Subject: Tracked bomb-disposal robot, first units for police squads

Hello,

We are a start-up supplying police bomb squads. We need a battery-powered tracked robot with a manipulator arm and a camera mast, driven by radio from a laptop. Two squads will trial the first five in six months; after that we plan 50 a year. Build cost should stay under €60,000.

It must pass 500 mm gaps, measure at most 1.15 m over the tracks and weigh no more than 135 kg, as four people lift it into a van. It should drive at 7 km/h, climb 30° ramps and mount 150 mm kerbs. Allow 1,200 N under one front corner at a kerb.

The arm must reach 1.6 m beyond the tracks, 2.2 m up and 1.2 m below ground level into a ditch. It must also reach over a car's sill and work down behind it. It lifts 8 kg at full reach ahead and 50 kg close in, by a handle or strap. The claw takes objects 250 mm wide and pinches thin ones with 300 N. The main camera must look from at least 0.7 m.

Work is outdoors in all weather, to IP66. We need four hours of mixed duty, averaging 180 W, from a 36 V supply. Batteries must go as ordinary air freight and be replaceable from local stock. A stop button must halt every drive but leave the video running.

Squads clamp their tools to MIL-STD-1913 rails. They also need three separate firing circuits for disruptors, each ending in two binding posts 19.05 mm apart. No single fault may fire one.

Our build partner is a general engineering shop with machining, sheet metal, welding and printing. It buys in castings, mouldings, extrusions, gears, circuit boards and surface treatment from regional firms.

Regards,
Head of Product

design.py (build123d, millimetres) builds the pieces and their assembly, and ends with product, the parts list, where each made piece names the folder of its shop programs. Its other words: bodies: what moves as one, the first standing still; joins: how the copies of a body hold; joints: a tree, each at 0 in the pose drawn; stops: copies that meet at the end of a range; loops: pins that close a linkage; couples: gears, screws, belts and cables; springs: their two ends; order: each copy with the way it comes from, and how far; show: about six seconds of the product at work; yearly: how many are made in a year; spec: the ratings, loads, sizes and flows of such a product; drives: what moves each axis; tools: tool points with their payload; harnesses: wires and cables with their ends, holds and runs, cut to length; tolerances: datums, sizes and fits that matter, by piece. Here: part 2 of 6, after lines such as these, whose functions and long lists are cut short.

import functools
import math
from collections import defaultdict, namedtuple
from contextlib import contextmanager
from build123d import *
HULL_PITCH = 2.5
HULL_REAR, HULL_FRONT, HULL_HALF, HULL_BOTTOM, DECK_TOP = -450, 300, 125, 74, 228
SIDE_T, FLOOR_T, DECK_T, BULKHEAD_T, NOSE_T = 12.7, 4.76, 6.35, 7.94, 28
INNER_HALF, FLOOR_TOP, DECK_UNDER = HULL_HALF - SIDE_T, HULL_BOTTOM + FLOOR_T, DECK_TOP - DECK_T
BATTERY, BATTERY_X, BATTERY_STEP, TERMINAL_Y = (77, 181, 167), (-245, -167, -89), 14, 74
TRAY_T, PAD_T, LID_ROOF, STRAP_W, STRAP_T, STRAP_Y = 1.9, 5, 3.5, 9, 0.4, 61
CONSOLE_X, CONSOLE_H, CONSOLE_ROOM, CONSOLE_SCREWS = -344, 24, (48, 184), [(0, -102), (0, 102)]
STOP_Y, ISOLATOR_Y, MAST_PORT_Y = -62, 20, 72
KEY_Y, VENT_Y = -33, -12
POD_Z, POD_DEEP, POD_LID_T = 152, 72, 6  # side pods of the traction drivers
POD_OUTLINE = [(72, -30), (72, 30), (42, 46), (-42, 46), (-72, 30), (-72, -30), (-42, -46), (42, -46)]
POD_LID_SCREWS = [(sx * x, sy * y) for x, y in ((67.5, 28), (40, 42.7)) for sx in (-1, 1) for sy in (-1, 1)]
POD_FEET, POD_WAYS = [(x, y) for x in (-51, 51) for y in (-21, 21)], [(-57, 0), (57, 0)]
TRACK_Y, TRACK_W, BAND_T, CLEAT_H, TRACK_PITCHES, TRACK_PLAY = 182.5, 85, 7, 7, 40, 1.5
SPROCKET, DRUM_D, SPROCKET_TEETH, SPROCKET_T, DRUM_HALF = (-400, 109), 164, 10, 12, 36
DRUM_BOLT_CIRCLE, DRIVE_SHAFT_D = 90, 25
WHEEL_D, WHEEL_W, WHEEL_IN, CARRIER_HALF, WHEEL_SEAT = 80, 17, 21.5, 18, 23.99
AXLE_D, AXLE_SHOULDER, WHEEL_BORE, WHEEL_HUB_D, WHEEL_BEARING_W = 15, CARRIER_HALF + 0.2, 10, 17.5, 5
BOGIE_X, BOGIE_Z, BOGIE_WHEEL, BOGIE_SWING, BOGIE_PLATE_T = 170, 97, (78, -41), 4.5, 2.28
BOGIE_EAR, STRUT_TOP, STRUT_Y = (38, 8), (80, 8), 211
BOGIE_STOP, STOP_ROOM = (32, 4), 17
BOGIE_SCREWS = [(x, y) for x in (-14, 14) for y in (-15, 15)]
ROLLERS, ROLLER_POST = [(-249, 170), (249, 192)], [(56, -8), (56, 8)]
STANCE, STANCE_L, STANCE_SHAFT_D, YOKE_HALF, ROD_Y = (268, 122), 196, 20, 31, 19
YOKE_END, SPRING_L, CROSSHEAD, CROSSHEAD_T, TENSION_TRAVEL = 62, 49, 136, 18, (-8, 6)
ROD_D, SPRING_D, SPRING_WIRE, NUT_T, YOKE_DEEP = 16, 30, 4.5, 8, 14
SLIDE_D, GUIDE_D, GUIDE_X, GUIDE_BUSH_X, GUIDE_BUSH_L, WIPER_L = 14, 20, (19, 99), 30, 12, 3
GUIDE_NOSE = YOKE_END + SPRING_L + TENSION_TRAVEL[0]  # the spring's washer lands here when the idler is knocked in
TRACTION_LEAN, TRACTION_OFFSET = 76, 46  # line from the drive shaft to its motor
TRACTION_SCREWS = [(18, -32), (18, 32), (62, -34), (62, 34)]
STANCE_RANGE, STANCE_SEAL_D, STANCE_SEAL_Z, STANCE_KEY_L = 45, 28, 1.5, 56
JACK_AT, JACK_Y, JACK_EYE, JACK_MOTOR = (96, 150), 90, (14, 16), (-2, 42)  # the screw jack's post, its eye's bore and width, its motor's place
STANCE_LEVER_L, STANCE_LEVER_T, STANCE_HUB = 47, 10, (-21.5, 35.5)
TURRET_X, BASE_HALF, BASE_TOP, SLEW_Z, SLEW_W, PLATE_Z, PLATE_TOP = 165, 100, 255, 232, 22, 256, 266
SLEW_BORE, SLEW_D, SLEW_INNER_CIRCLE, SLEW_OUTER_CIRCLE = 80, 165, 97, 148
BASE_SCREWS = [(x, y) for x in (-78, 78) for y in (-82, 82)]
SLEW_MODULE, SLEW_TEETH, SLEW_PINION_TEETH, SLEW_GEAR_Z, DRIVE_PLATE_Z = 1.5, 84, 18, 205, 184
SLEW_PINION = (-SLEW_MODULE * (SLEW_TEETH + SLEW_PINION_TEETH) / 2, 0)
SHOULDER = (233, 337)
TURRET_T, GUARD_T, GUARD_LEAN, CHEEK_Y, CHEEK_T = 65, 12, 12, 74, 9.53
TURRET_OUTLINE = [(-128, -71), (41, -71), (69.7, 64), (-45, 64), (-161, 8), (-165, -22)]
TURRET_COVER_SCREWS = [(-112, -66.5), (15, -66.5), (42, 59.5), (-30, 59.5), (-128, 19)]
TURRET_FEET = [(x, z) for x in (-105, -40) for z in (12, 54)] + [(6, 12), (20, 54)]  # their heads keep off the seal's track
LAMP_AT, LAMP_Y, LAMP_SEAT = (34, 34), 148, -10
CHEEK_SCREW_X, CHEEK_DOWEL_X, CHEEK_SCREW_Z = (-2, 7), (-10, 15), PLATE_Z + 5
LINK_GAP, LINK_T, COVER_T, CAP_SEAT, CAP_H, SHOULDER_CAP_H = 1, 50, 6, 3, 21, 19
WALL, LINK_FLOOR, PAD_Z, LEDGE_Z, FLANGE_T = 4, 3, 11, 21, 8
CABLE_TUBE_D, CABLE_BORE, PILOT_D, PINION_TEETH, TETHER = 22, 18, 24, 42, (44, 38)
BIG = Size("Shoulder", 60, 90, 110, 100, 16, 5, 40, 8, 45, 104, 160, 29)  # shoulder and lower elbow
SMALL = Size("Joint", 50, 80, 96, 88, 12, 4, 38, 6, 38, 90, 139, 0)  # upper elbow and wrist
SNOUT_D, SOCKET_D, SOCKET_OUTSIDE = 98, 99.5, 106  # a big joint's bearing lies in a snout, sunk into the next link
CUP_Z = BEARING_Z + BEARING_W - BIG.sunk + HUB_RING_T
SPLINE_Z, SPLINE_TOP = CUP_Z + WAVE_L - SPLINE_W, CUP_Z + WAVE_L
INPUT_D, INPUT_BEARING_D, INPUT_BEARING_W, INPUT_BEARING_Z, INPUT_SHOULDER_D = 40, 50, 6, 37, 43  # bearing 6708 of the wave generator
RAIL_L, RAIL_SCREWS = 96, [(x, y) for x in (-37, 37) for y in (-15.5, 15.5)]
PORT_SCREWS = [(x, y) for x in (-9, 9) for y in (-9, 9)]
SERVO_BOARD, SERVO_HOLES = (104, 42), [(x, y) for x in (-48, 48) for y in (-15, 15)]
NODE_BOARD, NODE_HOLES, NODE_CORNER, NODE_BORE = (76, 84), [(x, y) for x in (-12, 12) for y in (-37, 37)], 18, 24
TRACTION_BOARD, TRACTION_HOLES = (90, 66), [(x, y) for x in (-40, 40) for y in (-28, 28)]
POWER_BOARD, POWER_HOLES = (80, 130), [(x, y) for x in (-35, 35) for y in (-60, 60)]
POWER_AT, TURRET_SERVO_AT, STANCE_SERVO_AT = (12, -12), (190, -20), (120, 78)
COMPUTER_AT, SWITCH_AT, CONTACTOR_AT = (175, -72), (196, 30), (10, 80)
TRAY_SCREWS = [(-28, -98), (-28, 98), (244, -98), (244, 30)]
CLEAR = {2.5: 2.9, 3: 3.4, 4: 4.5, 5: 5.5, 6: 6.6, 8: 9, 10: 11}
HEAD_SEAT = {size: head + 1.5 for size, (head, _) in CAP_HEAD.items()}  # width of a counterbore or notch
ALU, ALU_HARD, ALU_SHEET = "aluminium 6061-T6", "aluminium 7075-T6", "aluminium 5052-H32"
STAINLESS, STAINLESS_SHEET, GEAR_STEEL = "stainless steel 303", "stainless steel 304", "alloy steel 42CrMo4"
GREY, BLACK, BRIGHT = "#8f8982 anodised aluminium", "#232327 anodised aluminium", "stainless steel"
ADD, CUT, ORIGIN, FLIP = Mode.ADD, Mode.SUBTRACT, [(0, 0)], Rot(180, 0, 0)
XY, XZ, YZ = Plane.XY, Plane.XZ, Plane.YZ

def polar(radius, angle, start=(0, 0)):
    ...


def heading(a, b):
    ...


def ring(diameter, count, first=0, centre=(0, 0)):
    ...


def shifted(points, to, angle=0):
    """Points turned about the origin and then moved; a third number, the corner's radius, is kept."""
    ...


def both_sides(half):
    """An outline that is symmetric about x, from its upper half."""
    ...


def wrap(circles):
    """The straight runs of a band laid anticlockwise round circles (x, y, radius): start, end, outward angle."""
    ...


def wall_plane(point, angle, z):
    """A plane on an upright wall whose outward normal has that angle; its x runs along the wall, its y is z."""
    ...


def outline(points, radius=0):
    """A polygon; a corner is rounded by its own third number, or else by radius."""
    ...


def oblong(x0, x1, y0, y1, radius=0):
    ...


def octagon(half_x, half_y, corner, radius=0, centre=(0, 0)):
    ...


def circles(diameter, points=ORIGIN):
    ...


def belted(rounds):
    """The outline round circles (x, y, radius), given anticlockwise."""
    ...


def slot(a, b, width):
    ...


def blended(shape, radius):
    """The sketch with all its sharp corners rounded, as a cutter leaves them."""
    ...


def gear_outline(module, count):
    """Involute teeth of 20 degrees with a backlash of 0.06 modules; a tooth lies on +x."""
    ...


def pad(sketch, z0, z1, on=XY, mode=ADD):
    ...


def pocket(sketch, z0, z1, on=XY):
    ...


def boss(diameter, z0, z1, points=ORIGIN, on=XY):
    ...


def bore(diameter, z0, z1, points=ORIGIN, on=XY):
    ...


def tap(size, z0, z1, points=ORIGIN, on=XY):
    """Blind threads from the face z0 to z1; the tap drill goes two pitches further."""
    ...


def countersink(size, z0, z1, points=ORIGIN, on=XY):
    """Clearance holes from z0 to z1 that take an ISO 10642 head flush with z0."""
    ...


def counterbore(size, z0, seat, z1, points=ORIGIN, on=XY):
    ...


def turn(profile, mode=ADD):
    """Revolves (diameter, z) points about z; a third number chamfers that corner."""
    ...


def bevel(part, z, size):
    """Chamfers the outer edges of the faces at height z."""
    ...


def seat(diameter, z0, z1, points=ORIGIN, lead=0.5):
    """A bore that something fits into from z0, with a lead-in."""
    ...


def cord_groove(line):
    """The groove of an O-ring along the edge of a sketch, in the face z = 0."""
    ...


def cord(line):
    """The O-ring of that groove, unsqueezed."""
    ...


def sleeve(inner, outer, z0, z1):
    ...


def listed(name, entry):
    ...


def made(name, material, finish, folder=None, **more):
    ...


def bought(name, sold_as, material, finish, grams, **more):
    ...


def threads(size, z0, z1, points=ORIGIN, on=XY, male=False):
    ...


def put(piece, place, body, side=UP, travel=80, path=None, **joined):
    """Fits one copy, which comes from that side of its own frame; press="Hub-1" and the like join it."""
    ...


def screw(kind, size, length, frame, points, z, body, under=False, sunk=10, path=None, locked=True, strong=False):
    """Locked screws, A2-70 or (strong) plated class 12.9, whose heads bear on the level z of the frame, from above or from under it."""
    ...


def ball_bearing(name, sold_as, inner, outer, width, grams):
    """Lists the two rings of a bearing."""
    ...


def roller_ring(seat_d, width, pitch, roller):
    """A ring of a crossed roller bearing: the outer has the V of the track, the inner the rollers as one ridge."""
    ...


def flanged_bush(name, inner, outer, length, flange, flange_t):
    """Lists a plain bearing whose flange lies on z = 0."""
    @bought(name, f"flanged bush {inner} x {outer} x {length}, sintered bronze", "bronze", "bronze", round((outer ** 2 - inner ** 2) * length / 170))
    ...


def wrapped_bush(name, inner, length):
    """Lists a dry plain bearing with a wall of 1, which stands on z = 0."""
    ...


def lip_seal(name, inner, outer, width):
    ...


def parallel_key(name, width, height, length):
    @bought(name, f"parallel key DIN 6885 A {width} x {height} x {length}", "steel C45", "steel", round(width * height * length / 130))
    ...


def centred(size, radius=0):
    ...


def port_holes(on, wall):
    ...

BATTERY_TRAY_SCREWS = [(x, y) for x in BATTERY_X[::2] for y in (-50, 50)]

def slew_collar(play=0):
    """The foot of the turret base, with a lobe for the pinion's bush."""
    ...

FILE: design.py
@made("Console", ALU, GREY)
def make_console():
    with BuildPart() as part:
        pad(centred((CONSOLE_ROOM[0] + 10, 220), 6), 0, CONSOLE_H)
        bevel(part, CONSOLE_H, 3)
        pocket(centred(CONSOLE_ROOM, 7), 0, CONSOLE_H - 4)
        bore(22.3, 0, CONSOLE_H, [(0, STOP_Y), (0, ISOLATOR_Y)])  # IEC 60947-5-1 panel holes
        bore(12, 0, CONSOLE_H, [(0, KEY_Y), (0, VENT_Y), (0, MAST_PORT_Y)])
        counterbore(5, CONSOLE_H, 14, 0, CONSOLE_SCREWS)
    return part.part


# Switches, sockets, glands and the vent come with their own panel seals, which aren't drawn
STOP_BUTTON, ISOLATOR = "emergency stop button 22 mm, 1 NC 24 V 3 A, IP66", "battery isolator switch 48 V 100 A, body 46 mm, two M8 studs, IP66"
PANEL_THREAD = {"d": 22, "pitch": 1, "from": [0, 0, -4], "to": [0, 0, -10]}


@bought("Emergency stop button", STOP_BUTTON, "PA6", "#b01c28 plastic", 45, threads=[{"male": True, **PANEL_THREAD}])
def make_emergency_stop_button():
    with BuildPart() as part:
        turn([(0, -22), (20, -22), (20, -10), (22, -10), (22, 0), (28, 0), (28, 4), (18, 6), (18, 12), (30, 12), (30, 22, 4), (0, 22)])
    return part.part


ISOLATOR_STUDS, STUD_Z = [(0, -12), (0, 12)], (-39, -50)
NECK_THREAD = {**PANEL_THREAD, "from": [0, 0, -3], "to": [0, 0, 6]}


@bought("Isolator switch", ISOLATOR, "PA6", "black plastic", 150, threads=[{"male": True, **NECK_THREAD}, *threads(8, *STUD_Z, ISOLATOR_STUDS, male=True)])
def make_isolator_switch():  # its neck passes the console's roof from below
    with BuildPart() as part:
        turn([(0, STUD_Z[0] + 3), (46, STUD_Z[0] + 3, 2), (46, -4, 1), (22, -4), (22, 6), (0, 6)])
        boss(16, STUD_Z[0] + 3, STUD_Z[0], ISOLATOR_STUDS)
        boss(8, *STUD_Z, ISOLATOR_STUDS)
    return part.part


@bought("Isolator knob", "yellow operating knob with cap nut M22 x 1, IP66", "PA6", "#c9a227 plastic", 14,
        threads=[{"male": False, **NECK_THREAD, "from": [0, 0, 0]}])
def make_isolator_knob():
    with BuildPart() as part:
        turn([(0, 6.5), (22, 6.5), (22, 0), (32, 0), (32, 8, 2), (0, 8)])
        pad(centred((9, 28), 3), 8, 30)
    return part.part


@listed("Terminal nut", {"bought": "ISO4032 M8", "finish": BRIGHT})
def make_terminal_nut():
    with BuildPart() as part:
        pad(outline(ring(13 / math.cos(math.pi / 6), 6)), 0, 6.8)
        bore(8, 0, 6.8)
    return part.part


@bought("Panel nut", "panel nut M22 x 1", "brass", "nickel", 6, threads=[{"male": False, **PANEL_THREAD, "to": [0, 0, -8]}])
def make_panel_nut():
    return sleeve(22, 29, -8, -4)


@bought("Arming key switch", "miniature key switch 12 mm, 1 NO 24 V 4 A, key out when off, IP67", "brass", "nickel", 16, threads=threads(12, 0, -8, male=True))
def make_arming_key_switch():
    with BuildPart() as part:
        turn([(0, -18), (10, -18), (10, -8), (12, -8), (12, 0), (16, 0), (16, 4, 1), (0, 4)])
        pocket(centred((6, 1.5)), 4, -4)
    return part.part


@bought("Mast socket", "push-pull panel socket, 8 ways, 125 V 5 A, IP68", "brass", "nickel", 14, threads=threads(12, 0, -8, male=True))
def make_mast_socket():
    with BuildPart() as part:
        pad(outline(ring(19.6, 6)), 0, 4)
        turn([(0, -8), (12, -8), (12, 4), (14, 4), (14, 14, 0.5), (0, 14)])
    return part.part


# ================================================================ supply and electronics
@made("Battery tray", ALU_SHEET, "aluminium")
def make_battery_tray():
    inner = BATTERY[1] / 2 + 3
    outer = inner + TRAY_T
    with BuildPart() as part:
        pad(outline([(-outer, 30), (-outer, 0, 2 + TRAY_T), (outer, 0, 2 + TRAY_T), (outer, 30), (inner, 30), (inner, TRAY_T, 2), (-inner, TRAY_T, 2),
                     (-inner, 30)]), BATTERY_X[0] - 36, BATTERY_X[2] + 36, YZ)
        countersink(2.5, TRAY_T, 0, BATTERY_TRAY_SCREWS)
    return part.part


TERMINALS, TERMINAL_Z = [(0, -TERMINAL_Y), (0, TERMINAL_Y)], BATTERY[2] - BATTERY_STEP


@bought("Battery", "sealed lead-acid battery 12 V 22 Ah, 181 x 77 x 167", "ABS", "dark grey plastic", 6000,
        threads=threads(5, TERMINAL_Z, TERMINAL_Z - 9, TERMINALS))
def make_battery():
    with BuildPart() as part:
        pad(centred(BATTERY, 4), 0, TERMINAL_Z)
        pad(centred((BATTERY[0], 112), 4), TERMINAL_Z, BATTERY[2])
        bore(5, TERMINAL_Z, TERMINAL_Z - 9, TERMINALS)
    return part.part


@bought("Battery strap", "endless polyester lifting strap 9 x 0.4, 490 long", "fabric", "#c9a227 fabric", 3)
def make_battery_strap():
    """It passes under the block and bridges the step beside the terminals, where two fingers go in."""
    half = BATTERY[0] / 2
    with BuildPart() as part:
        pad(oblong(-half - STRAP_T, half + STRAP_T, -STRAP_T, BATTERY[2] + STRAP_T, STRAP_T), -STRAP_W / 2, STRAP_W / 2, XZ)
        pocket(oblong(-half, half, 0, BATTERY[2]), -STRAP_W, STRAP_W, XZ)
    return part.part


FUSE_STUD, FUSE_H, LUG_T = 32, 7, 0.8


@bought("Main fuse", "battery terminal fuse 58 V 30 A, on a bar with an M5 seat", "brass", "nickel", 18, threads=threads(5, FUSE_H, 1, [(FUSE_STUD, 0)]))
def make_main_fuse():
    with BuildPart() as part:
        pad(oblong(-7, FUSE_STUD + 7, -7, 7, 2), 0, 1.5)
        pad(oblong(9, FUSE_STUD + 7, -7, 7, 2), 1.5, FUSE_H)
        bore(CLEAR[5], 0, 1.5)
        bore(5, FUSE_H, 1, [(FUSE_STUD, 0)])
    return part.part


COMPUTER_FEET, SWITCH_FEET, CONTACTOR_FEET = [(-54, 0), (54, 0)], [(-32, 0), (32, 0)], [(-25, 0), (25, 0)]
TRAY_POSTS = shifted(POWER_HOLES, POWER_AT) + shifted(SERVO_HOLES, TURRET_SERVO_AT) + shifted(SERVO_HOLES, STANCE_SERVO_AT)


@made("Electronics tray", ALU, "aluminium")
def make_electronics_tray():
    with BuildPart() as part:
        pad(outline([(-36, -108), (252, -108), (252, 52), (222, 52), (222, 108), (-36, 108)], 5), 0, DECK_T)
        bore(60, 0, DECK_T, shifted([SLEW_PINION], (TURRET_X, 0)))
        bore(CLEAR[3], 0, DECK_T, TRAY_SCREWS)
        bore(3, 0, DECK_T, TRAY_POSTS)
        bore(4, 0, DECK_T, shifted(COMPUTER_FEET, COMPUTER_AT) + shifted(SWITCH_FEET, SWITCH_AT) + shifted(CONTACTOR_FEET, CONTACTOR_AT))
    return part.part


def flanged_case(size, feet, hole=4, fins=0):
    with BuildPart() as part:
        pad(centred(size, 3), 0, size[2])
        pad(centred((2 * feet[1][0] + 10, size[1] - 10), 3), 0, 2)
        bore(CLEAR[hole], 0, 2, feet)
        for k in range(fins):
            y = 7 * (k - (fins - 1) / 2)
            pocket(oblong(-size[0], size[0], y - 2, y + 2), size[2], size[2] - 4)
    return part.part


@bought("Computer", "embedded computer and vehicle controller with CAN, Ethernet and inclinometer, 24 V 15 W", "aluminium", "black paint", 420)
def make_computer():
    return flanged_case((96, 56, 40), COMPUTER_FEET, fins=7)


@bought("Network switch", "embedded Ethernet switch, four single-pair ports, 24 V 2 W", "aluminium", "blue paint", 90)
def make_network_switch():
    return flanged_case((52, 40, 22), SWITCH_FEET)


CONTACTOR_POSTS, CONTACTOR_H, FUSE_BAR_T, FUSE_HOLDER_L = [(-10, 0), (10, 0)], 50, 1.5, 30


@bought("Contactor", "sealed DC contactor 48 V 100 A, coil 24 V 2 W, M5 terminals", "PA6", "black plastic", 190,
        threads=threads(5, CONTACTOR_H, CONTACTOR_H - 9, CONTACTOR_POSTS))
def make_contactor():
    with BuildPart() as part:
        add(flanged_case((38, 38, CONTACTOR_H - 2), CONTACTOR_FEET))
        boss(11, CONTACTOR_H - 2, CONTACTOR_H, CONTACTOR_POSTS)
        bore(5, CONTACTOR_H, CONTACTOR_H - 9, CONTACTOR_POSTS)
    return part.part


@bought("Standby fuse", "blade fuse 58 V 5 A in a stud-mounted holder, with an M5 eye, a locating tab and a lead", "brass", "nickel", 12)
def make_standby_fuse():  # sits on the contactor's battery terminal, so no thin wire lies before it
    with BuildPart() as part:
        pad(oblong(-5.5, 12, -5.5, 5.5, 2), 0, FUSE_BAR_T)
        pad(oblong(10, FUSE_HOLDER_L, -5, 5, 2), 0, 14)
        pad(oblong(19.1, 22, -5, 5), 0, -5)  # lies against the contactor's side
        bore(CLEAR[5], 0, FUSE_BAR_T)
    return part.part


@made("Driver pod", ALU, BLACK)
def make_driver_pod():
    with BuildPart() as part:
        pad(outline(POD_OUTLINE, 5), 0, POD_DEEP)
        pocket(outline([(68, -20), (68, 20), (38, 37), (-38, 37), (-68, 20), (-68, -20), (-38, -37), (38, -37)], 10), POD_DEEP, 9)
        pocket(centred((98, 74), 10), POD_DEEP, 9)
        bore(CLEAR[5], 0, 9, POD_FEET)
        bore(20, 0, 9, POD_WAYS)
        bore(3, 0, 9, TRACTION_HOLES)
        tap(3, POD_DEEP, POD_DEEP - 7, POD_LID_SCREWS)
    return part.part


STRUT_TOPS = [(-STRUT_TOP[0], STRUT_TOP[1]), STRUT_TOP]


def pod_seal_line():
    return outline(both_sides([(69.7, 21), (47, 38.7), (-47, 38.7), (-69.7, 21)]), 8)


@bought("Pod seal", "O-ring 120 x 2, EPDM 50 Shore A", "rubber EPDM", "black rubber", 1.5)
def make_pod_seal():
    return cord(pod_seal_line())


@made("Pod lid", ALU, BLACK)
def make_pod_lid():
    half = [(42, -46, 5), (72, -30, 5), (72, -8, 7), (88, 0, 7), (88, 16, 7), (72, 24, 4), (72, 30, 3), (42, 46, 5)]
    with BuildPart() as part:
        pad(outline(half + [(-x, y, r) for x, y, r in reversed(half)]), 0, POD_LID_T)
        for x in range(-60, 61, 6):  # cooling grooves
            reach = 35 if abs(x) < 50 else 22
            pocket(slot((x, -reach), (x, reach), 3.4), POD_LID_T, POD_LID_T - 1.5)
        bore(CLEAR[3], 0, POD_LID_T, POD_LID_SCREWS)
        bore(6, 0, POD_LID_T, STRUT_TOPS)
        cord_groove(pod_seal_line())
    return part.part


@made("Badge", ALU, "#55565a anodised aluminium")
def make_badge():
    with BuildPart() as part:
        with BuildSketch():
            Ellipse(52, 27)
        extrude(amount=TRAY_T)
    return part.part


# ================================================================ running gear
TRACTION = "brushless gear motor 36 V 750 W, 5000 rpm at most, gearbox 20 to 1, 32 N m at the shaft, Hall sensors, spring brake"
TRACTION_D = 102
GEARBOX_T, SHAFT_END = 26, TRACK_Y + DRUM_HALF - 8 - INNER_HALF
SHAFT_SHOULDER = SHAFT_END - 2 * (DRUM_HALF - 8)


@bought("Traction motor", TRACTION, "steel", "black paint", 5000, threads=threads(6, 0, -12, TRACTION_SCREWS))
def make_traction_motor():
    with BuildPart() as part:
        pad(belted([(0, 0, 29), (TRACTION_OFFSET, 0, TRACTION_D / 2)]), 0, -GEARBOX_T)
        boss(51.97, 0, 30)
        boss(TRACTION_D, -GEARBOX_T, -84, [(TRACTION_OFFSET, 0)])
        bore(32.1, -20, 30)
        bore(6, 0, -12, TRACTION_SCREWS)
    return part.part


@bought("Traction brake", TRACTION, "steel", "zinc steel", 750)
def make_traction_brake():
    with BuildPart() as part:
        boss(84, -84, -108, [(TRACTION_OFFSET, 0)])
    return part.part


@bought("Traction motor shaft", TRACTION, "steel", "steel", 550, threads=threads(8, SHAFT_END - 0.5, SHAFT_END - 20))
def make_traction_motor_shaft():
    middle = TRACK_Y - INNER_HALF
    with BuildPart() as part:
        turn([(0, -20), (32, -20), (32, SHAFT_SHOULDER), (DRIVE_SHAFT_D - 0.02, SHAFT_SHOULDER), (DRIVE_SHAFT_D - 0.02, SHAFT_END - 0.5, 1),
              (8, SHAFT_END - 0.5), (8, SHAFT_END - 20), (0, SHAFT_END - 20)])
        pocket(slot((0, middle - 21), (0, middle + 21), 8), 8.5, 13, YZ)
    return part.part


parallel_key("Drive key", 8, 7, 50)
parallel_key("Stance key", 6, 6, STANCE_KEY_L)
ball_bearing("Wheel bearing", "sealed ball bearing 6802-2RS, stainless, 15 x 24 x 5, clearance C3", AXLE_D, 24, WHEEL_BEARING_W, 7)  # 1 kN static; a kerb asks 600 N
flanged_bush("Bogie bush", 14, 18, 36, 24, 2)
flanged_bush("Stance bush", 20, 26, 10, 32, 3)
lip_seal("Stance seal", 20, STANCE_SEAL_D, 4)
wrapped_bush("Guide bush", SLIDE_D, GUIDE_BUSH_L)
wrapped_bush("Lever bush", 10, STANCE_LEVER_T)
lip_seal("Rod seal", SLIDE_D, SLIDE_D + 4, WIPER_L)


@made("Drive wheel", ALU, BLACK)
def make_drive_wheel():
    inner, face = SPROCKET_T / 2, DRUM_HALF - 8
    with BuildPart() as part:
        turn([(DRIVE_SHAFT_D, inner, 0.5), (104, inner, 0.5), (104, WHEEL_IN), (DRUM_D, WHEEL_IN, 1), (DRUM_D, DRUM_HALF, 2), (146, DRUM_HALF),
              (140, DRUM_HALF - 3), (122, DRUM_HALF - 3), (112, face), (DRIVE_SHAFT_D, face, 0.5)])
        for k in range(8):
            pocket(belted([(*polar(24, 45 * k), 4), (*polar(39, 45 * k), 8.5)]), face, inner + 4)
        counterbore(6, face, face - 7, inner, ring(DRUM_BOLT_CIRCLE, 4, 22.5))
        tap(6, inner, inner + 15, ring(DRUM_BOLT_CIRCLE, 4, -22.5))
        pocket(oblong(0, 15.8, -4, 4), inner, face)  # keyway DIN 6885
    return part.part


@made("Sprocket", "acetal (POM)", "black plastic")
def make_sprocket():
    tooth = both_sides([(DRUM_D / 2 + 10, 4, 2), (DRUM_D / 2 - 4, 11)])
    teeth = [outline(shifted(tooth, (0, 0), 360 * k / SPROCKET_TEETH)) for k in range(SPROCKET_TEETH)]
    with BuildPart() as part:
        pad(blended(circles(DRUM_D) + teeth, 5), -SPROCKET_T / 2, SPROCKET_T / 2)
        bore(60, -SPROCKET_T, SPROCKET_T)
        bore(6.2, -SPROCKET_T, SPROCKET_T, ring(DRUM_BOLT_CIRCLE, 4, 22.5))
    return part.part


def end_cap(diameter, thickness, size):
    with BuildPart() as part:
        turn([(0, 0), (diameter, 0), (diameter, thickness, 0.8), (0, thickness)])
        countersink(size, thickness, 0)
    return part.part


@made("Shaft cap", ALU, BLACK)
def make_shaft_cap():
    return end_cap(34, 6, 8)


@made("Axle cap", STAINLESS, BRIGHT)
def make_axle_cap():
    return end_cap(17, 3.5, 5)


def put_cap(frame, body):
    put("Axle cap", frame, body, travel=20)
    screw("sunk", 5, 12, frame, ORIGIN, 3.5, body)


WHEEL_MIDDLE, SPOKE_W, SPOKE_SCREWS = WHEEL_IN + WHEEL_W / 2, 6, ring(32, 3)


@made("Road wheel", ALU, BLACK)
def make_road_wheel():
    half, foot = WHEEL_W / 2, AXLE_SHOULDER - WHEEL_MIDDLE
    apex = polar(SPOKE_W / 2 / math.sin(math.pi / 3), 60)
    window = blended((circles(WHEEL_D - 10) - circles(22)) & outline([apex, polar(60, 0, apex), polar(90, 60), polar(60, 120, apex)]), 6.5)
    with BuildPart() as part:
        turn([(WHEEL_BORE, half, 0.3), (WHEEL_D, half, 1), (WHEEL_D, -half, 1), (WHEEL_HUB_D, -half), (WHEEL_HUB_D, foot), (WHEEL_BORE, foot, 0.5)])
        for k in range(3):
            pocket(Rot(0, 0, 120 * k) * window, -half, half)
    return part.part


@made("Roller wheel", ALU, BLACK)
def make_roller_wheel():  # outer wheel of an upper roller; screws blank its threads for a puller
    with BuildPart() as part:
        add(make_road_wheel())
        tap(3, WHEEL_W / 2, WHEEL_W / 2 - 7, SPOKE_SCREWS)
    return part.part


@made("Axle", STAINLESS, BRIGHT)
def make_axle():  # each cap clamps its wheel against a shoulder: 4.5 kN on 68 mm2
    end, slide, journal = WHEEL_IN + WHEEL_W - 0.2, WHEEL_BORE - 0.04, AXLE_D - 0.01
    with BuildPart() as part:
        turn([(0, -end), (slide, -end, 0.5), (slide, -AXLE_SHOULDER), (journal, -AXLE_SHOULDER, 0.3), (journal, AXLE_SHOULDER, 0.3), (slide, AXLE_SHOULDER),
              (slide, end, 0.5), (0, end)])
        for side in (-1, 1):
            tap(5, side * end, side * (end - 10))
    return part.part


def wheel_seats(points):
    bore(20, -CARRIER_HALF, CARRIER_HALF, points)
    for side in (-1, 1):
        seat(WHEEL_SEAT, side * CARRIER_HALF, side * (CARRIER_HALF - WHEEL_BEARING_W), points)


BOGIE_AXLES = [(-BOGIE_WHEEL[0], BOGIE_WHEEL[1]), BOGIE_WHEEL]
BOGIE_EARS = [(-BOGIE_EAR[0], BOGIE_EAR[1]), BOGIE_EAR]


def bogie_outline():
    half = [(24, -24, 30), (84, -68, 16), (105, -37, 16), (48, -2, 10), (46, 16, 7), (24, 16, 7), (19, 23, 5)]
    return outline(half + [(-x, y, r) for x, y, r in reversed(half)])


@made("Bogie", ALU, BLACK)
def make_bogie():
    with BuildPart() as part:
        pad(bogie_outline(), -CARRIER_HALF, CARRIER_HALF)
        wheel_seats(BOGIE_AXLES)
        seat(18, -CARRIER_HALF, CARRIER_HALF)
        for side in (-1, 1):
            pocket(slot((side * 33, -14), (side * 52, -26), 18), CARRIER_HALF, 14 - CARRIER_HALF)
            bore(STOP_ROOM, -CARRIER_HALF, 11 - CARRIER_HALF, [(side * BOGIE_STOP[0], BOGIE_STOP[1])])
        tap(4, CARRIER_HALF, CARRIER_HALF - 9, BOGIE_SCREWS)
        tap(6, CARRIER_HALF, CARRIER_HALF - 10, BOGIE_EARS)
    return part.part


@made("Bogie plate", ALU, BLACK)
def make_bogie_plate():
    with BuildPart() as part:
        pad(bogie_outline(), 0, BOGIE_PLATE_T)
        bore(21, 0, BOGIE_PLATE_T, BOGIE_AXLES)
        bore(14.5, 0, BOGIE_PLATE_T)
        bore(CLEAR[4], 0, BOGIE_PLATE_T, BOGIE_SCREWS)
        bore(CLEAR[6], 0, BOGIE_PLATE_T, BOGIE_EARS)
    return part.part


HULL_FACE, PIVOT_END = HULL_HALF - TRACK_Y, CARRIER_HALF + BOGIE_PLATE_T + 0.2  # from the middle of the track


@made("Bogie pivot", STAINLESS, BRIGHT)
def make_bogie_pivot():
    with BuildPart() as part:
        turn([(0, HULL_FACE - 6), (19.97, HULL_FACE - 6, 0.5), (19.97, HULL_FACE), (31, HULL_FACE, 0.5), (31, HULL_FACE + 6), (24, HULL_FACE + 14),
              (24, -CARRIER_HALF - 2.1), (13.96, -CARRIER_HALF - 2.1), (13.96, PIVOT_END, 0.5), (0, PIVOT_END)])
        tap(10, HULL_FACE - 6, HULL_FACE + 10)
        tap(5, PIVOT_END, PIVOT_END - 10)
    return part.part


@made("Bogie stop", ALU_HARD, BLACK)
def make_bogie_stop():  # ends the bogie's swing before its gas strut bottoms
    nose = round(STOP_ROOM - 2 * math.hypot(*BOGIE_STOP) * math.radians(BOGIE_SWING), 1)
    with BuildPart() as part:
        turn([(0, HULL_FACE), (24, HULL_FACE, 0.5), (24, -CARRIER_HALF - 1, 0.5), (nose, -CARRIER_HALF - 1), (nose, 10 - CARRIER_HALF, 0.5), (0, 10 - CARRIER_HALF)])
        tap(10, HULL_FACE, HULL_FACE + 15)
    return part.part


def strut_foot(swing):
    """The lower pin of the front strut, with the bogie's inner wheel swung down by that angle."""
    return shifted([BOGIE_EARS[0]], (BOGIE_X, BOGIE_Z), swing)[0]


STRUT_HEAD = (STRUT_TOP[0], POD_Z + STRUT_TOP[1])
STRUT_LONG, STRUT_SHORT = (math.dist(STRUT_HEAD, strut_foot(s)) for s in (BOGIE_SWING, -BOGIE_SWING))
STRUT = "gas spring with eyes 6/15, short stroke, 300 N"


def strut_eye():
    boss(14, -5, 5)
    bore(8, -5, 5)


@bought("Gas strut", STRUT, "steel", "#6d7078 paint", 45)
def make_gas_strut():
    with BuildPart() as part:
        boss(15, 9, 49, on=YZ)
        boss(8, 5, 9, on=YZ)
        strut_eye()
        bore(11, STRUT_SHORT - 38, STRUT_LONG - 30, on=YZ)
        bore(6.05, 30, 49, on=YZ)
    return part.part


@bought("Gas strut rod", STRUT, "steel", "chrome", 18)
def make_gas_strut_rod():
    with BuildPart() as part:
        boss(6, -5, -32, on=YZ)
        boss(10.95, -32, -36, on=YZ)
        strut_eye()
    return part.part


@made("Roller bracket", ALU, BLACK)
def make_roller_bracket():
    with BuildPart() as part:
        pad(outline([(-17, -17, 16.9), (66, -17, 7), (66, 17, 7), (-17, 17, 16.9)]), HULL_FACE, CARRIER_HALF)
        pocket(oblong(-20, 45, -20, 20), HULL_FACE, -CARRIER_HALF)
        pocket(oblong(20, 58, -11, 11, 7), CARRIER_HALF, -8)
        wheel_seats(ORIGIN)
        tap(6, HULL_FACE, HULL_FACE + 14, ROLLER_POST)
    return part.part


STANCE_DRIVE = "brushless linear actuator 36 V 150 W, 6 kN, 10 kN static, 6.5 mm/s, stroke 40, self-locking lead screw, Hall sensors, absolute encoder"
STANCE_END, STANCE_LEVER_ANGLE, STANCE_LEVER_KEY = TRACK_Y + YOKE_HALF, 90 - STANCE_RANGE / 2, sum(STANCE_HUB) / 2 - JACK_Y
JACK_PIN, CLEVIS_HALF = polar(STANCE_LEVER_L, STANCE_LEVER_ANGLE, STANCE), (STANCE_LEVER_T / 2 + 0.5, 14.3)


@bought("Stance motor", STANCE_DRIVE, "aluminium", "grey paint", 1350)
def make_stance_motor():
    eye, half = JACK_EYE[0], JACK_EYE[1] / 2
    with BuildPart() as part:
        pad(belted([(0, 0, 13), (24, 0, 13)]), -half, half)
        pad(belted([(0, 0, 20), (*JACK_MOTOR, 19.5)]), 22, 50, YZ)  # gearbox
        boss(34, 50, 126, on=YZ)
        boss(38, 50, 120, [JACK_MOTOR], YZ)
        bore(18.1, 24, 126, on=YZ)
        bore(eye, -half, half)
    return part.part


@bought("Stance motor output", STANCE_DRIVE, "steel", "chrome", 280, threads=threads(8, -CLEVIS_HALF[0], -CLEVIS_HALF[1]))
def make_stance_motor_output():  # the rod with its clevis
    gap, half = CLEVIS_HALF
    with BuildPart() as part:
        pad(outline(both_sides([(10, 10, 9.9), (-26, 10)])), -half, half)
        boss(18, -26, -128, on=YZ)
        pocket(oblong(-20.5, 10, -10, 10), -gap, gap)
        bore(10, gap, half)
        bore(8, -gap, -half)
    return part.part


@made("Stance lever", ALU_HARD, BLACK)
def make_stance_lever():
    eye = polar(STANCE_LEVER_L, STANCE_LEVER_ANGLE - STANCE_ANGLE)
    with BuildPart() as part:
        pad(belted([(0, 0, 17), (*eye, 10)]), -STANCE_LEVER_T / 2, STANCE_LEVER_T / 2)
        boss(36, *STANCE_HUB)
        for end in STANCE_HUB:
            seat(STANCE_SHAFT_D, end, 0)
        pocket(oblong(0, 12.8, -3, 3), *STANCE_HUB)  # keyway DIN 6885
        seat(12, STANCE_LEVER_T / 2, -STANCE_LEVER_T / 2, [eye], 0.3)
        bore(6, 0, -18, [(0, STANCE_HUB[1] - 12)], YZ)
    return part.part


JACK_POST_END = INNER_HALF - JACK_Y + JACK_EYE[1] / 2 + 0.3

@made("Jack post", GEAR_STEEL, "nickel")
def make_jack_post():  # stands on the inside of the left side plate
    shoulder, pin = JACK_POST_END - JACK_EYE[1] - 0.6, JACK_EYE[0] - 0.04
    with BuildPart() as part:
        turn([(0, -4), (19.97, -4, 0.5), (19.97, 0), (36, 0, 0.5), (36, 7), (22, shoulder), (pin, shoulder), (pin, JACK_POST_END, 0.5), (0, JACK_POST_END)])
        tap(10, -4, 10)
        tap(5, JACK_POST_END, JACK_POST_END - 10)
    return part.part


@made("Stance shaft", GEAR_STEEL, "nickel")
def make_stance_shaft():
    half = (STANCE_KEY_L - 6) / 2
    with BuildPart() as part:
        turn([(0, -STANCE_END), (STANCE_SHAFT_D - 0.04, -STANCE_END, 1.5), (STANCE_SHAFT_D - 0.04, STANCE_END, 1.5), (0, STANCE_END)])
        for z in (-TRACK_Y, STANCE_LEVER_KEY, TRACK_Y):
            pocket(slot((0, z - half), (0, z + half), 6), 6.5, 11, YZ)
        for side in (-1, 1):
            tap(8, side * STANCE_END, side * (STANCE_END - 16))
    return part.part


@made("Stance spacer", ALU, BLACK)
def make_stance_spacer():
    return sleeve(STANCE_SHAFT_D + 0.2, 26, HULL_FACE + 3.2, -YOKE_HALF)


ROD_LINES, ROD_STOP_X, ROD_THREAD = [(0, -ROD_Y), (0, ROD_Y)], 55, (108, CROSSHEAD)


@made("Idler yoke", ALU_HARD, BLACK)
def make_idler_yoke():
    with BuildPart() as part:
        pad(outline(both_sides([(YOKE_END, YOKE_DEEP), (30, YOKE_DEEP, 20), (12, 17, 17), (-17, 17, 16.9)])), -YOKE_HALF, YOKE_HALF)
        for side in (-1, 1):
            seat(STANCE_SHAFT_D, side * YOKE_HALF, 0)
        pocket(oblong(0, 12.8, -3, 3), -YOKE_HALF, YOKE_HALF)  # keyway DIN 6885
        bore(GUIDE_D, YOKE_END, GUIDE_X[0], ROD_LINES, YZ)
        bore(6, 0, YOKE_DEEP, [(ROD_STOP_X, z) for _, z in ROD_LINES], XZ)  # stop screws
    return part.part


@made("Rod guide", STAINLESS, BRIGHT)
def make_rod_guide():  # stands in the yoke and inside the spring, with a dry bush at each end
    start, end = GUIDE_X
    with BuildPart() as part:
        turn([(SLIDE_D + 2, start, 0.3), (GUIDE_D + 0.04, start, 0.5), (GUIDE_D + 0.04, GUIDE_NOSE, 0.3), (SLIDE_D + 4, GUIDE_NOSE),
              (SLIDE_D + 4, end - WIPER_L), (SLIDE_D + 2, end - WIPER_L, 0.3)])
        bore(CLEAR[6], 0, GUIDE_D, [(0, ROD_STOP_X)], YZ)
    return part.part


@made("Tension rod", GEAR_STEEL, "nickel", threads=threads(ROD_D, *ROD_THREAD, male=True))
def make_tension_rod():
    """Two of these carry an idler in bending: 1200 N at a kerb."""
    waist = (ROD_STOP_X - 3 - TENSION_TRAVEL[1], ROD_STOP_X + 4 - TENSION_TRAVEL[0])  # the stop screw's tip runs here and keeps the rod in
    slide, tail, tip, (start, end) = SLIDE_D - 0.05, GUIDE_BUSH_X - 2, CROSSHEAD + CROSSHEAD_T - 0.5, ROD_THREAD
    with BuildPart() as part:
        turn([(0, tail + 3), (3.5, tail), (slide, tail, 1), (slide, waist[0]), (11.6, waist[0]), (11.6, waist[1]), (slide, waist[1]), (slide, start),
              (ROD_D, start), (ROD_D, end), (SLIDE_D + 0.04, end), (SLIDE_D + 0.04, tip, 0.5), (0, tip)])
    return part.part


@made("Tension spring", "spring steel", "blackened steel")
def make_tension_spring():
    return sleeve(SPRING_D - 2 * SPRING_WIRE, SPRING_D, 0, SPRING_L)


@listed("Tension nut with thread lock", {"bought": "ISO4035 M16x1.5", "finish": BRIGHT})
def make_tension_nut():
    with BuildPart() as part:
        pad(outline(ring(24 / math.cos(math.pi / 6), 6)), 0, NUT_T)
        bore(ROD_D, 0, NUT_T)
    return part.part


CROSSHEAD_X = (CROSSHEAD - STANCE_L, CROSSHEAD + CROSSHEAD_T - STANCE_L)


@made("Idler carrier", ALU_HARD, BLACK)
def make_idler_carrier():
    with BuildPart() as part:
        pad(outline(both_sides([(17, 17, 16.9), (-12, 17, 17), (-30, YOKE_DEEP, 20), (CROSSHEAD_X[0], YOKE_DEEP)])), -CARRIER_HALF, CARRIER_HALF)
        pad(oblong(*CROSSHEAD_X, -YOKE_DEEP, YOKE_DEEP), -YOKE_HALF, YOKE_HALF)
        for side in (-1, 1):
            pocket(oblong(CROSSHEAD_X[1], -25, -20, 20), side * 10, side * CARRIER_HALF)
        wheel_seats(ORIGIN)
        bore(SLIDE_D, *CROSSHEAD_X, ROD_LINES, YZ)
    return part.part


# The rear bogie and the idler stand on the floor, which sets the hull's height and the stance angle.
REAR_WHEEL = shifted(BOGIE_AXLES, (-BOGIE_X, BOGIE_Z), -HULL_PITCH)[0]
AXLE_LEVEL, STANCE_LEVEL = (p[1] for p in shifted([REAR_WHEEL, STANCE], (0, 0), HULL_PITCH))
STANCE_ANGLE = -math.degrees(math.asin((STANCE_LEVEL - AXLE_LEVEL) / STANCE_L)) - HULL_PITCH
IDLER = polar(STANCE_L, STANCE_ANGLE, STANCE)
HULL = Pos(0, 0, WHEEL_D / 2 + BAND_T + CLEAT_H - AXLE_LEVEL) * Rot(0, -HULL_PITCH, 0)


def track_rounds(extra):
    return [(*SPROCKET, DRUM_D / 2 + extra), *((*p, WHEEL_D / 2 + extra) for p in (REAR_WHEEL, IDLER, *ROLLERS[::-1]))]


def track_stations(phase):
    """A place and outward angle on the middle of the band for each pitch, counted from the back of the sprocket."""
    rounds = track_rounds(BAND_T / 2)
    runs, stretches = wrap(rounds), []
    for before, run, c in zip(runs[-1:] + runs, runs, rounds):
        stretches += [(math.radians((run[2] - before[2]) % 360) * c[2], c, before[2]), (math.dist(*run[:2]), run[0], run[2])]
    total = sum(s[0] for s in stretches)
    for k in range(TRACK_PITCHES):
        left = (math.radians((180 - runs[-1][2]) % 360) * rounds[0][2] + total * (k + phase) / TRACK_PITCHES) % total
        for length, start, out in stretches:
            if left <= length:
                break
            left -= length
        if len(start) == 3:
            out += math.degrees(left / start[2])
            yield polar(start[2], out, start), out
        else:
            yield polar(left, out + 90, start), out


@bought("Track", "endless rubber track belt 85 wide, 40 pitches, cord reinforced", "rubber", "#38393b rubber", 3100)
def make_track():
    half, top = TRACK_W / 2, BAND_T / 2 + CLEAT_H
    with BuildPart() as cleat:  # a cross bar outside, two guide lugs inside
        pad(outline([(-7, 0), (7, 0), (4.5, top), (-4.5, top)]), -half, half, XZ)
        for side in (-1, 1):
            pad(outline([(-9, 0), (9, 0), (5, -13), (-5, -13)]), side * 9, side * (WHEEL_IN - TRACK_PLAY), XZ)
    with BuildPart() as blocks:  # slanted tread blocks beside each window
        for side in (-1, 1):
            pad(outline([(-9, side * 13), (2, side * 13), (9, side * 39), (-2, side * 39)]), 0, top - 1)
    windows = [wall_plane(p, out, 0).location for p, out in track_stations(0)]
    with BuildPart() as part:
        pad(belted(track_rounds(BAND_T)) - belted(track_rounds(0)), -half, half)
        with Locations(*(wall_plane(p, out, 0).location for p, out in track_stations(0.5))):
            add(cleat.part)
        with Locations(*windows):
            add(blocks.part)
            Box(27, 15, 20, mode=CUT)
    return part.part


# ================================================================ turret
SLEWING = "slewing ring bearing 80 x 165 x 22 with crossed rollers, plain holes in both rings"
SLEW_INNER_SCREWS, SLEW_OUTER_SCREWS = ring(SLEW_INNER_CIRCLE, 10), ring(SLEW_OUTER_CIRCLE, 10, 18)
COLLAR_UNDER, SLEW_BUSH_L = DECK_TOP - 7, 8
wrapped_bush("Slew pinion bush", 12, SLEW_BUSH_L)
FRONT_PORT = wall_plane((BASE_HALF, 55), 0, DECK_TOP + 12.5)
BASE_SIDE, BASE_SIDE_SCREWS = wall_plane((0, BASE_HALF), 90, DECK_TOP + 10), [(x, 0) for x in (-60, -20, 20, 60)]  # they blank an accessory mount


@made("Turret base", ALU, BLACK)
def make_turret_base():
    with BuildPart() as part:
        pad(octagon(BASE_HALF, BASE_HALF, 18), DECK_TOP, BASE_TOP)
        bevel(part, BASE_TOP, 2)
        pad(slew_collar(), DECK_TOP, COLLAR_UNDER)
        seat(14, COLLAR_UNDER, COLLAR_UNDER + SLEW_BUSH_L, [SLEW_PINION], 0.3)  # outer bearing of the pinion
        seat(SLEW_D + 0.15, BASE_TOP, SLEW_Z)
        bore(134, SLEW_Z, COLLAR_UNDER)
        pocket(circles(177) - circles(169), BASE_TOP, BASE_TOP - 3)  # seal groove
        bore(5, SLEW_Z, COLLAR_UNDER, SLEW_OUTER_SCREWS)
        counterbore(6, BASE_TOP, BASE_TOP - 8, DECK_TOP, BASE_SCREWS)
        bore(14, DECK_TOP, DECK_TOP + 20, [(86, 55)])
        bore(12.5, 0, -14, on=FRONT_PORT)
        tap(2.5, 0, -5, PORT_SCREWS, FRONT_PORT)
        tap(4, 0, -7.1, BASE_SIDE_SCREWS, BASE_SIDE)
    return part.part


@bought("Slewing outer ring", SLEWING, "bearing steel", "ground steel", 1479)
def make_slewing_outer_ring():
    with BuildPart() as part:
        add(roller_ring(SLEW_D, SLEW_W, 124, 8.8))
        counterbore(5, SLEW_W, SLEW_W - 5.4, 0, SLEW_OUTER_SCREWS)
    return part.part


@bought("Slewing inner ring", SLEWING, "bearing steel", "ground steel", 1121)
def make_slewing_inner_ring():
    with BuildPart() as part:
        add(roller_ring(SLEW_BORE, SLEW_W, 124, 8.8))
        bore(CLEAR[5], 0, SLEW_W, SLEW_INNER_SCREWS)
    return part.part


@bought("Turret seal", "axial lip seal 169 x 177 x 4.6, NBR", "rubber NBR", "black rubber", 9)
def make_turret_seal():  # drawn free: the plate bends its lip down by 0.6
    with BuildPart() as part:
        turn([(169, 0), (177, 0), (177, 2), (173, 2), (176, 4.6), (174, 4.6), (169, 2)])
    return part.part


SHOULDER_AHEAD = SHOULDER[0] - TURRET_X
PLATE_FEET = [(SHOULDER_AHEAD + x, -LINK_GAP - z) for x, z in TURRET_FEET]
TURRET_WAY = 22  # the arm's cable rises this far to the right of the axis


@made("Turret plate", ALU_HARD, BLACK)
def make_turret_plate():
    with BuildPart() as part:
        pad(blended(circles(178) + oblong(0, 108, -72, -LINK_GAP) + oblong(0, 91, -LINK_GAP, CHEEK_Y), 4), PLATE_Z, PLATE_TOP)
        pocket(oblong(85, 130, -LINK_GAP, CHEEK_Y + 20, 7), PLATE_TOP, PLATE_TOP - 2)  # clears the shoulder cap at full dip
        pocket(oblong(76, 130, -LINK_GAP, 56, 7), PLATE_TOP, PLATE_TOP - 4)  # clears the lower link's hatch
        turn([(0, PLATE_Z), (112, PLATE_Z), (112, SLEW_Z + SLEW_W), (SLEW_BORE - 0.03, SLEW_Z + SLEW_W), (SLEW_BORE - 0.03, SLEW_Z + SLEW_W - 3, 0.5),
              (0, SLEW_Z + SLEW_W - 3)])
        bore(5, SLEW_Z, PLATE_TOP, SLEW_INNER_SCREWS)
        bore(24, SLEW_Z, PLATE_TOP, [(0, -TURRET_WAY)])
        bore(17, SLEW_Z, PLATE_Z, PLATE_FEET)
        countersink(6, PLATE_Z, PLATE_TOP, PLATE_FEET)
        tap(4, -CHEEK_Y, 12 - CHEEK_Y, [(SHOULDER_AHEAD + x, CHEEK_SCREW_Z) for x in CHEEK_SCREW_X], XZ)
        bore(4, -CHEEK_Y, 12 - CHEEK_Y, [(SHOULDER_AHEAD + x, CHEEK_SCREW_Z) for x in CHEEK_DOWEL_X], XZ)
    return part.part


SLEW_SPIGOT, SLEW_GEAR_H = SLEW_BORE - 0.03, SLEW_Z - SLEW_GEAR_Z


@made("Slew gear", GEAR_STEEL, "blackened steel")
def make_slew_gear():
    top = SLEW_GEAR_H
    with BuildPart() as part:
        pad(gear_outline(SLEW_MODULE, SLEW_TEETH), 0, 14)
        turn([(0, -12), (CABLE_TUBE_D, -12, 0.5), (CABLE_TUBE_D, 14), (110, 14), (110, top), (SLEW_SPIGOT, top), (SLEW_SPIGOT, top + 3, 0.5),
                (0, top + 3)])
        bore(72, top + 3, 5)
        seat(12, -12, 5)
        counterbore(5, 0, top - 8, top, SLEW_INNER_SCREWS)
    return part.part


def pinion(module, count, width, shaft, hub, hub_l, set_screw):
    """Teeth from z = 0 up, and above them a hub with a set screw on +x."""
    with BuildPart() as part:
        pad(gear_outline(module, count), 0, width)
        boss(hub, width, width + hub_l)
        seat(shaft, 0, width + hub_l, lead=0.3)
        bore(set_screw, 0, hub / 2, [(0, width + hub_l / 2)], YZ)
    return part.part


@made("Slew pinion", GEAR_STEEL, "blackened steel")
def make_slew_pinion():
    with BuildPart() as part:
        pad(gear_outline(SLEW_MODULE, SLEW_PINION_TEETH), 0, 15)
        seat(12, 0, 15, lead=0.3)
        pocket(oblong(0, 7.8, -2, 2), 0, 15)  # keyway DIN 6885
    return part.part


SLEW_MOTOR_SCREWS, SLIP_RING_SCREWS, SLEW_TETHER_TURN = ring(40, 4, 45), ring(35, 3), 20


@made("Slew drive plate", ALU, "aluminium")
def make_slew_drive_plate():  # the pinion's bush and the slip ring place it before its screws are tightened
    with BuildPart() as part:
        pad(outline(both_sides([(88, 92), (66, 92), (40, 62), (-40, 62), (-66, 92), (-88, 92), (-108, 24)]), 8), 0, DECK_T)
        bore(CLEAR[6], 0, DECK_T, BASE_SCREWS)
        seat(28, 0, DECK_T, [SLEW_PINION])
        countersink(5, DECK_T, 0, shifted(SLEW_MOTOR_SCREWS, SLEW_PINION))
        bore(16, 0, DECK_T)
        bore(3, 0, DECK_T, SLIP_RING_SCREWS + shifted([TETHER], (0, 0), SLEW_TETHER_TURN))
    return part.part


@made("Pillar", ALU, "aluminium")
def make_pillar():
    with BuildPart() as part:
        turn([(6, DRIVE_PLATE_Z + DECK_T), (18, DRIVE_PLATE_Z + DECK_T, 0.5), (18, DECK_UNDER, 0.5), (6, DECK_UNDER)])
    return part.part


SLEW_DRIVE = "brushless planetary gear motor 52 mm, 36 V 100 W, 4000 rpm, gearbox 180 to 1, 30 N m at the shaft, Hall sensors, spring brake"


@bought("Turret motor", SLEW_DRIVE, "steel", "black paint", 950, threads=threads(5, 0, -10, SLEW_MOTOR_SCREWS))
def make_turret_motor():
    with BuildPart() as part:
        turn([(15.1, 3), (27.97, 3), (27.97, 0), (52, 0), (52, -48), (50, -48), (50, -82), (0, -82), (0, -10), (15.1, -10)])
        bore(5, 0, -10, SLEW_MOTOR_SCREWS)
    return part.part


@bought("Turret brake", SLEW_DRIVE, "steel", "zinc steel", 150)
def make_turret_brake():
    return sleeve(8, 44, -100, -82)


@bought("Turret motor shaft", SLEW_DRIVE, "steel", "steel", 60)
def make_turret_motor_shaft():  # with its key
    shoulder = SLEW_GEAR_Z - DRIVE_PLATE_Z - 0.5
    end = COLLAR_UNDER + SLEW_BUSH_L - 0.5 - DRIVE_PLATE_Z
    with BuildPart() as part:
        turn([(0, -10), (15, -10), (15, shoulder), (11.96, shoulder), (11.96, end, 0.8), (0, end)])
        pad(oblong(0, 7.5, -2, 2), shoulder + 1, shoulder + 14)
    return part.part


SLIP_RING, SLIP_RING_L = "capsule slip ring with flange, 4 ways 10 A and 6 ways 3 A, for Ethernet", 48


@bought("Turret slip ring", SLIP_RING, "aluminium", "black plastic", 90)
def make_turret_slip_ring():
    with BuildPart() as part:
        turn([(12.1, 0), (44, 0), (44, -3), (25, -3), (25, -SLIP_RING_L), (0, -SLIP_RING_L), (0, -20), (12.1, -20)])
        bore(CLEAR[3], 0, -3, SLIP_RING_SCREWS)
    return part.part


@bought("Turret slip ring rotor", SLIP_RING, "aluminium", "aluminium", 15)
def make_turret_slip_ring_rotor():
    with BuildPart() as part:
        boss(11.9, -20, 27)
    return part.part


def lid_pocket(shape, screws, radius=6.5, boss_d=9):
    """The room in a housing, with a boss left round each of its cover's screws."""
    return blended(shape - circles(boss_d, screws), radius)


GUARD = Plane(wall_plane(polar(69, 90 - GUARD_LEAN, TURRET_OUTLINE[1]), -GUARD_LEAN, (TURRET_T + COVER_T) / 2).location * Rot(0, 0, -90))
GUARD_SCREWS, CAMERA_SCREWS = [(x, y) for x in (-24, 24) for y in (-28, 28)], ring(45, 4, 45)
TURRET_PORT = wall_plane((-163, -7), heading(*TURRET_OUTLINE[4:]) - 90, 34)
TURRET_BOARD_AT, TURRET_RAIL_AT = (-96, -18.5), (-104, -8)
CAMERA_BACK, CAMERA_LEAD = (38, 11.5), (-9, 0)  # the camera's body lies within the guard
LAMP_SCREWS = shifted([(-7, 0), (7, 0)], LAMP_AT)


def flange_holes(size):
    """Where a joint's hub is screwed and dowelled to the link that it turns: to its floor, or to the bottom of a socket."""
    face, back = size.sunk, size.sunk + FLANGE_T
    if size.sunk:
        seat(SOCKET_D, 0, face)
    seat(PILOT_D, face, back)
    bore(CLEAR[size.bolt], face, back, hub_screws(size))
    bore(5, face, back, ring(size.pin_circle, 2))


def hub_screws(size):
    """Eight, round the two pins."""
    return ring(size.bolt_circle, 8, 22.5) if size.sunk else [p for k, p in enumerate(ring(size.bolt_circle, 10)) if k % 5]


def case_screws(size):
    return ring(size.case_circle, size.case_screws, 180 / size.case_screws)


TURRET_GLAND = wall_plane((-146.5, -46.5), heading(TURRET_OUTLINE[5], TURRET_OUTLINE[0]) - 90, 34)


@made("Turret housing", ALU, GREY)
def make_turret_housing():
    room = outline([(-128, -61), (36, -61), (62, 60), (-44, 60), (-157.3, 5.3), (-160.8, -20.9)], 8)
    with BuildPart() as part:
        pad(outline(TURRET_OUTLINE), 0, TURRET_T)
        room = lid_pocket(room, TURRET_COVER_SCREWS[2:], 8)
        pocket(room, TURRET_T, BIG.sunk + FLANGE_T)
        pocket(reachable(room - circles(SOCKET_OUTSIDE) - zone(0, 90), 8.1), BIG.sunk + FLANGE_T, FLANGE_T)
        flange_holes(BIG)
        tap(3, TURRET_T, TURRET_T - 8, TURRET_COVER_SCREWS)
        bore(3, 0, FLANGE_T, shifted(NODE_HOLES, TURRET_BOARD_AT, 90))
        tap(6, 71, 59.5, TURRET_FEET, XZ)
        bore(22, 71, 61, [(-SHOULDER_AHEAD, TURRET_WAY - LINK_GAP)], XZ)
        bore(11, 1, -12, [CAMERA_LEAD], GUARD)
        tap(4, 1, -12, GUARD_SCREWS, GUARD)
        port_holes(TURRET_PORT, 6)
        bore(12, 0, -8, on=TURRET_GLAND)
    return part.part


def screw_notches(shape, size, top, level, screws):
    """Each screw's head lies at that level in a notch that opens to the nearest edge or corner."""
    for p in screws:
        gaps = sorted((e.distance_to_with_closest_points((*p, 0))[1] - Vector(p) for e in shape.face().outer_wire().edges()), key=lambda gap: gap.length)
        out = sum((gap.normalized() for gap in gaps if gap.length < gaps[0].length + 0.3 or gap.length < 2.2 * size - 1), Vector())
        pocket(slot(p, polar(12, heading((0, 0), tuple(out)), p), HEAD_SEAT[size]), top, level)
    bore(CLEAR[size], level, 0, screws)


def cover_plate(part, shape, screws, size=3):
    pad(shape, 0, COVER_T)
    bevel(part, COVER_T, 3)
    screw_notches(shape, size, COVER_T, 3, screws)


@made("Turret cover", ALU, GREY)
def make_turret_cover():
    with BuildPart() as part:
        cover_plate(part, outline(TURRET_OUTLINE), TURRET_COVER_SCREWS)
        pocket(outline([(-146, -32), (-62, -32), (-50, -60), (-124, -60)], 7), COVER_T, COVER_T - 1)
        bore(4, 0, COVER_T, shifted(RAIL_SCREWS, TURRET_RAIL_AT))
        countersink(5, 0, COVER_T, LAMP_SCREWS)
    return part.part


@made("Camera guard", ALU, GREY)
def make_camera_guard():
    half = (TURRET_T + COVER_T) / 2
    with BuildPart() as part:
        pad(outline([(-66, 0), (69, 0), (69, 1), (69 - 11 * math.sqrt(3), GUARD_T), (-66, GUARD_T)]), -half, half, YZ)
        for x in (-19, 0, 19):
            pocket(slot((x, -56), (x, -38), 7), GUARD_T, 3)
            pocket(slot((x, 52), (x, 75), 8), GUARD_T, 2)
            bore(10, GUARD_T, 4, [(x, 40)])  # infrared windows, left blind
        bore(CAMERA_BACK[0] + 0.5, 0, GUARD_T)
        counterbore(4, GUARD_T, 6, 0, GUARD_SCREWS)
        bore(3, 0, GUARD_T, CAMERA_SCREWS)
    return part.part


DRIVE_CAMERA = "flanged Ethernet camera with infrared light, 24 V 4 W, IP67"


@bought("Turret camera", DRIVE_CAMERA, "aluminium", "black paint", 110)
def make_turret_camera():
    with BuildPart() as part:
        turn([(0, -CAMERA_BACK[1]), (CAMERA_BACK[0], -CAMERA_BACK[1]), (CAMERA_BACK[0], 0), (54, 0), (54, 9, 1), (37, 9), (37, 6), (0, 6)])
        counterbore(3, 9, 5, 0, CAMERA_SCREWS)
    return part.part


@bought("Turret camera window", DRIVE_CAMERA, "glass", "#aab0b4 plastic", 6)
def make_turret_camera_window():
    with BuildPart() as part:
        boss(37, 6, 8)
    return part.part


CHEEK_SCREWS, CHEEK_DOWELS = ([(x, CHEEK_SCREW_Z - SHOULDER[1]) for x in row] for row in (CHEEK_SCREW_X, CHEEK_DOWEL_X))
CHEEK_RAIL_AT = (-10, -44)
flanged_bush("Trunnion bush", 25, 30, 10, 35, 1)


@made("Turret cheek", ALU, GREY)
def make_turret_cheek():
    foot = PLATE_Z - SHOULDER[1]
    with BuildPart() as part:
        pad(outline([(-75, foot + 10), (-15, foot + 10, 4), (-15, foot), (48, foot), (48, 42), (28, 60), (-28, 60), (-75, -10)]), -CHEEK_T, 0)
        bevel(part, -CHEEK_T, 1)
        seat(30, -CHEEK_T, 0)
        bore(CLEAR[4], 0, -CHEEK_T, CHEEK_SCREWS)
        bore(4, 0, -CHEEK_T, CHEEK_DOWELS)
        countersink(5, 0, -CHEEK_T, LAMP_SCREWS)
        bore(4, 0, -CHEEK_T, shifted(RAIL_SCREWS, CHEEK_RAIL_AT))
    return part.part


LAMP_REACH = LAMP_Y - TURRET_T - COVER_T - LINK_GAP - 4


@made("Lamp bracket", ALU, BLACK)
def make_lamp_bracket():
    with BuildPart() as part:
        pad(outline([(0, -10), (LAMP_REACH - 36, -10, 10), (LAMP_REACH - 26, LAMP_SEAT - 6, 6), (LAMP_REACH + 11, LAMP_SEAT - 6, 2), (LAMP_REACH + 11, LAMP_SEAT),
                     (LAMP_REACH - 20, LAMP_SEAT, 10), (LAMP_REACH - 34, 10, 6), (0, 10)]), -13, 13, YZ)
        bore(CLEAR[6], LAMP_SEAT - 6, LAMP_SEAT, [(0, LAMP_REACH)])
        tap(5, 0, -12, [(-7, 0), (7, 0)], XZ)
    return part.part


LAMP, LAMP_RISE = "LED work lamp 36 V 18 W, 1800 lm, IP67", 29


@bought("Lamp", LAMP, "aluminium", "black paint", 230, threads=threads(6, LAMP_RISE, LAMP_RISE - 12, on=XZ))
def make_lamp():
    with BuildPart() as part:
        turn([(0, -28), (38, -28), (50, -14), (52, 14), (56, 16), (56, 30, 2), (44, 30), (44, 26), (0, 26)])
        for y in range(-15, 16, 6):  # cooling fins
            pocket(oblong(-30, 30, y - 1.2, y + 1.2) - circles(20), -28, -12)
            pocket(oblong(-30, 30, y - 1.2, y + 1.2) - circles(46), -12, 12)
        boss(18, 20, LAMP_RISE, on=XZ)
        pad(outline(ring(11, 6, 30, (5.5 - LAMP_RISE, 0))), -16, 16, YZ)  # pivot bolt
        bore(6, LAMP_RISE, LAMP_RISE - 12, on=XZ)
    return part.part


@bought("Lamp lens", LAMP, "PC", "chrome", 12)
def make_lamp_lens():
    with BuildPart() as part:
        boss(44, 26, 29)
        seat(12, 29, 27, ring(23, 4, 45), lead=1)
    return part.part


# ================================================================ pitch joints
# Right-angle gear motor, spur stage, hollow reducer, crossed roller bearing, lip seal and output encoder. The reducers have their catalogue ratings.
# Level arm, empty / with 8 kg / with 8 kg in a bump of 2 g: shoulder 258 / 416 / 832 N m, lower elbow 149 / 267 / 534 N m, upper elbow 61 / 132 / 264 N m.
# 50 kg just before the tracks, with the lower link upright: 255 N m at the shoulder and at the lower elbow.
BIG_TORQUES, SMALL_TORQUES = (281, 484), (108, 270)  # lasting, and for each lift
WAVE_GEAR = "strain wave gear set size 32, cup type, high torque series, 160 to 1, {} N m mean, {} N m repeated peak, 892 N m momentary".format(*BIG_TORQUES)
CYCLOID = "hollow cycloidal reducer {} mm, {} to 1, {} N m, {} N m peak".format(SMALL.case, SMALL.ratio, *SMALL_TORQUES)
GEAR_SCREWS, CUP_THREAD = ring(33, 4), (CUP_Z, CUP_Z + 14)
INPUT_BEARING_TOP, CUP_RIM, CARRIER_SCREWS = INPUT_BEARING_Z + INPUT_BEARING_W, SPLINE_TOP - 2.5, ring(BIG.case_circle, 4, 360 / BIG.case_screws)
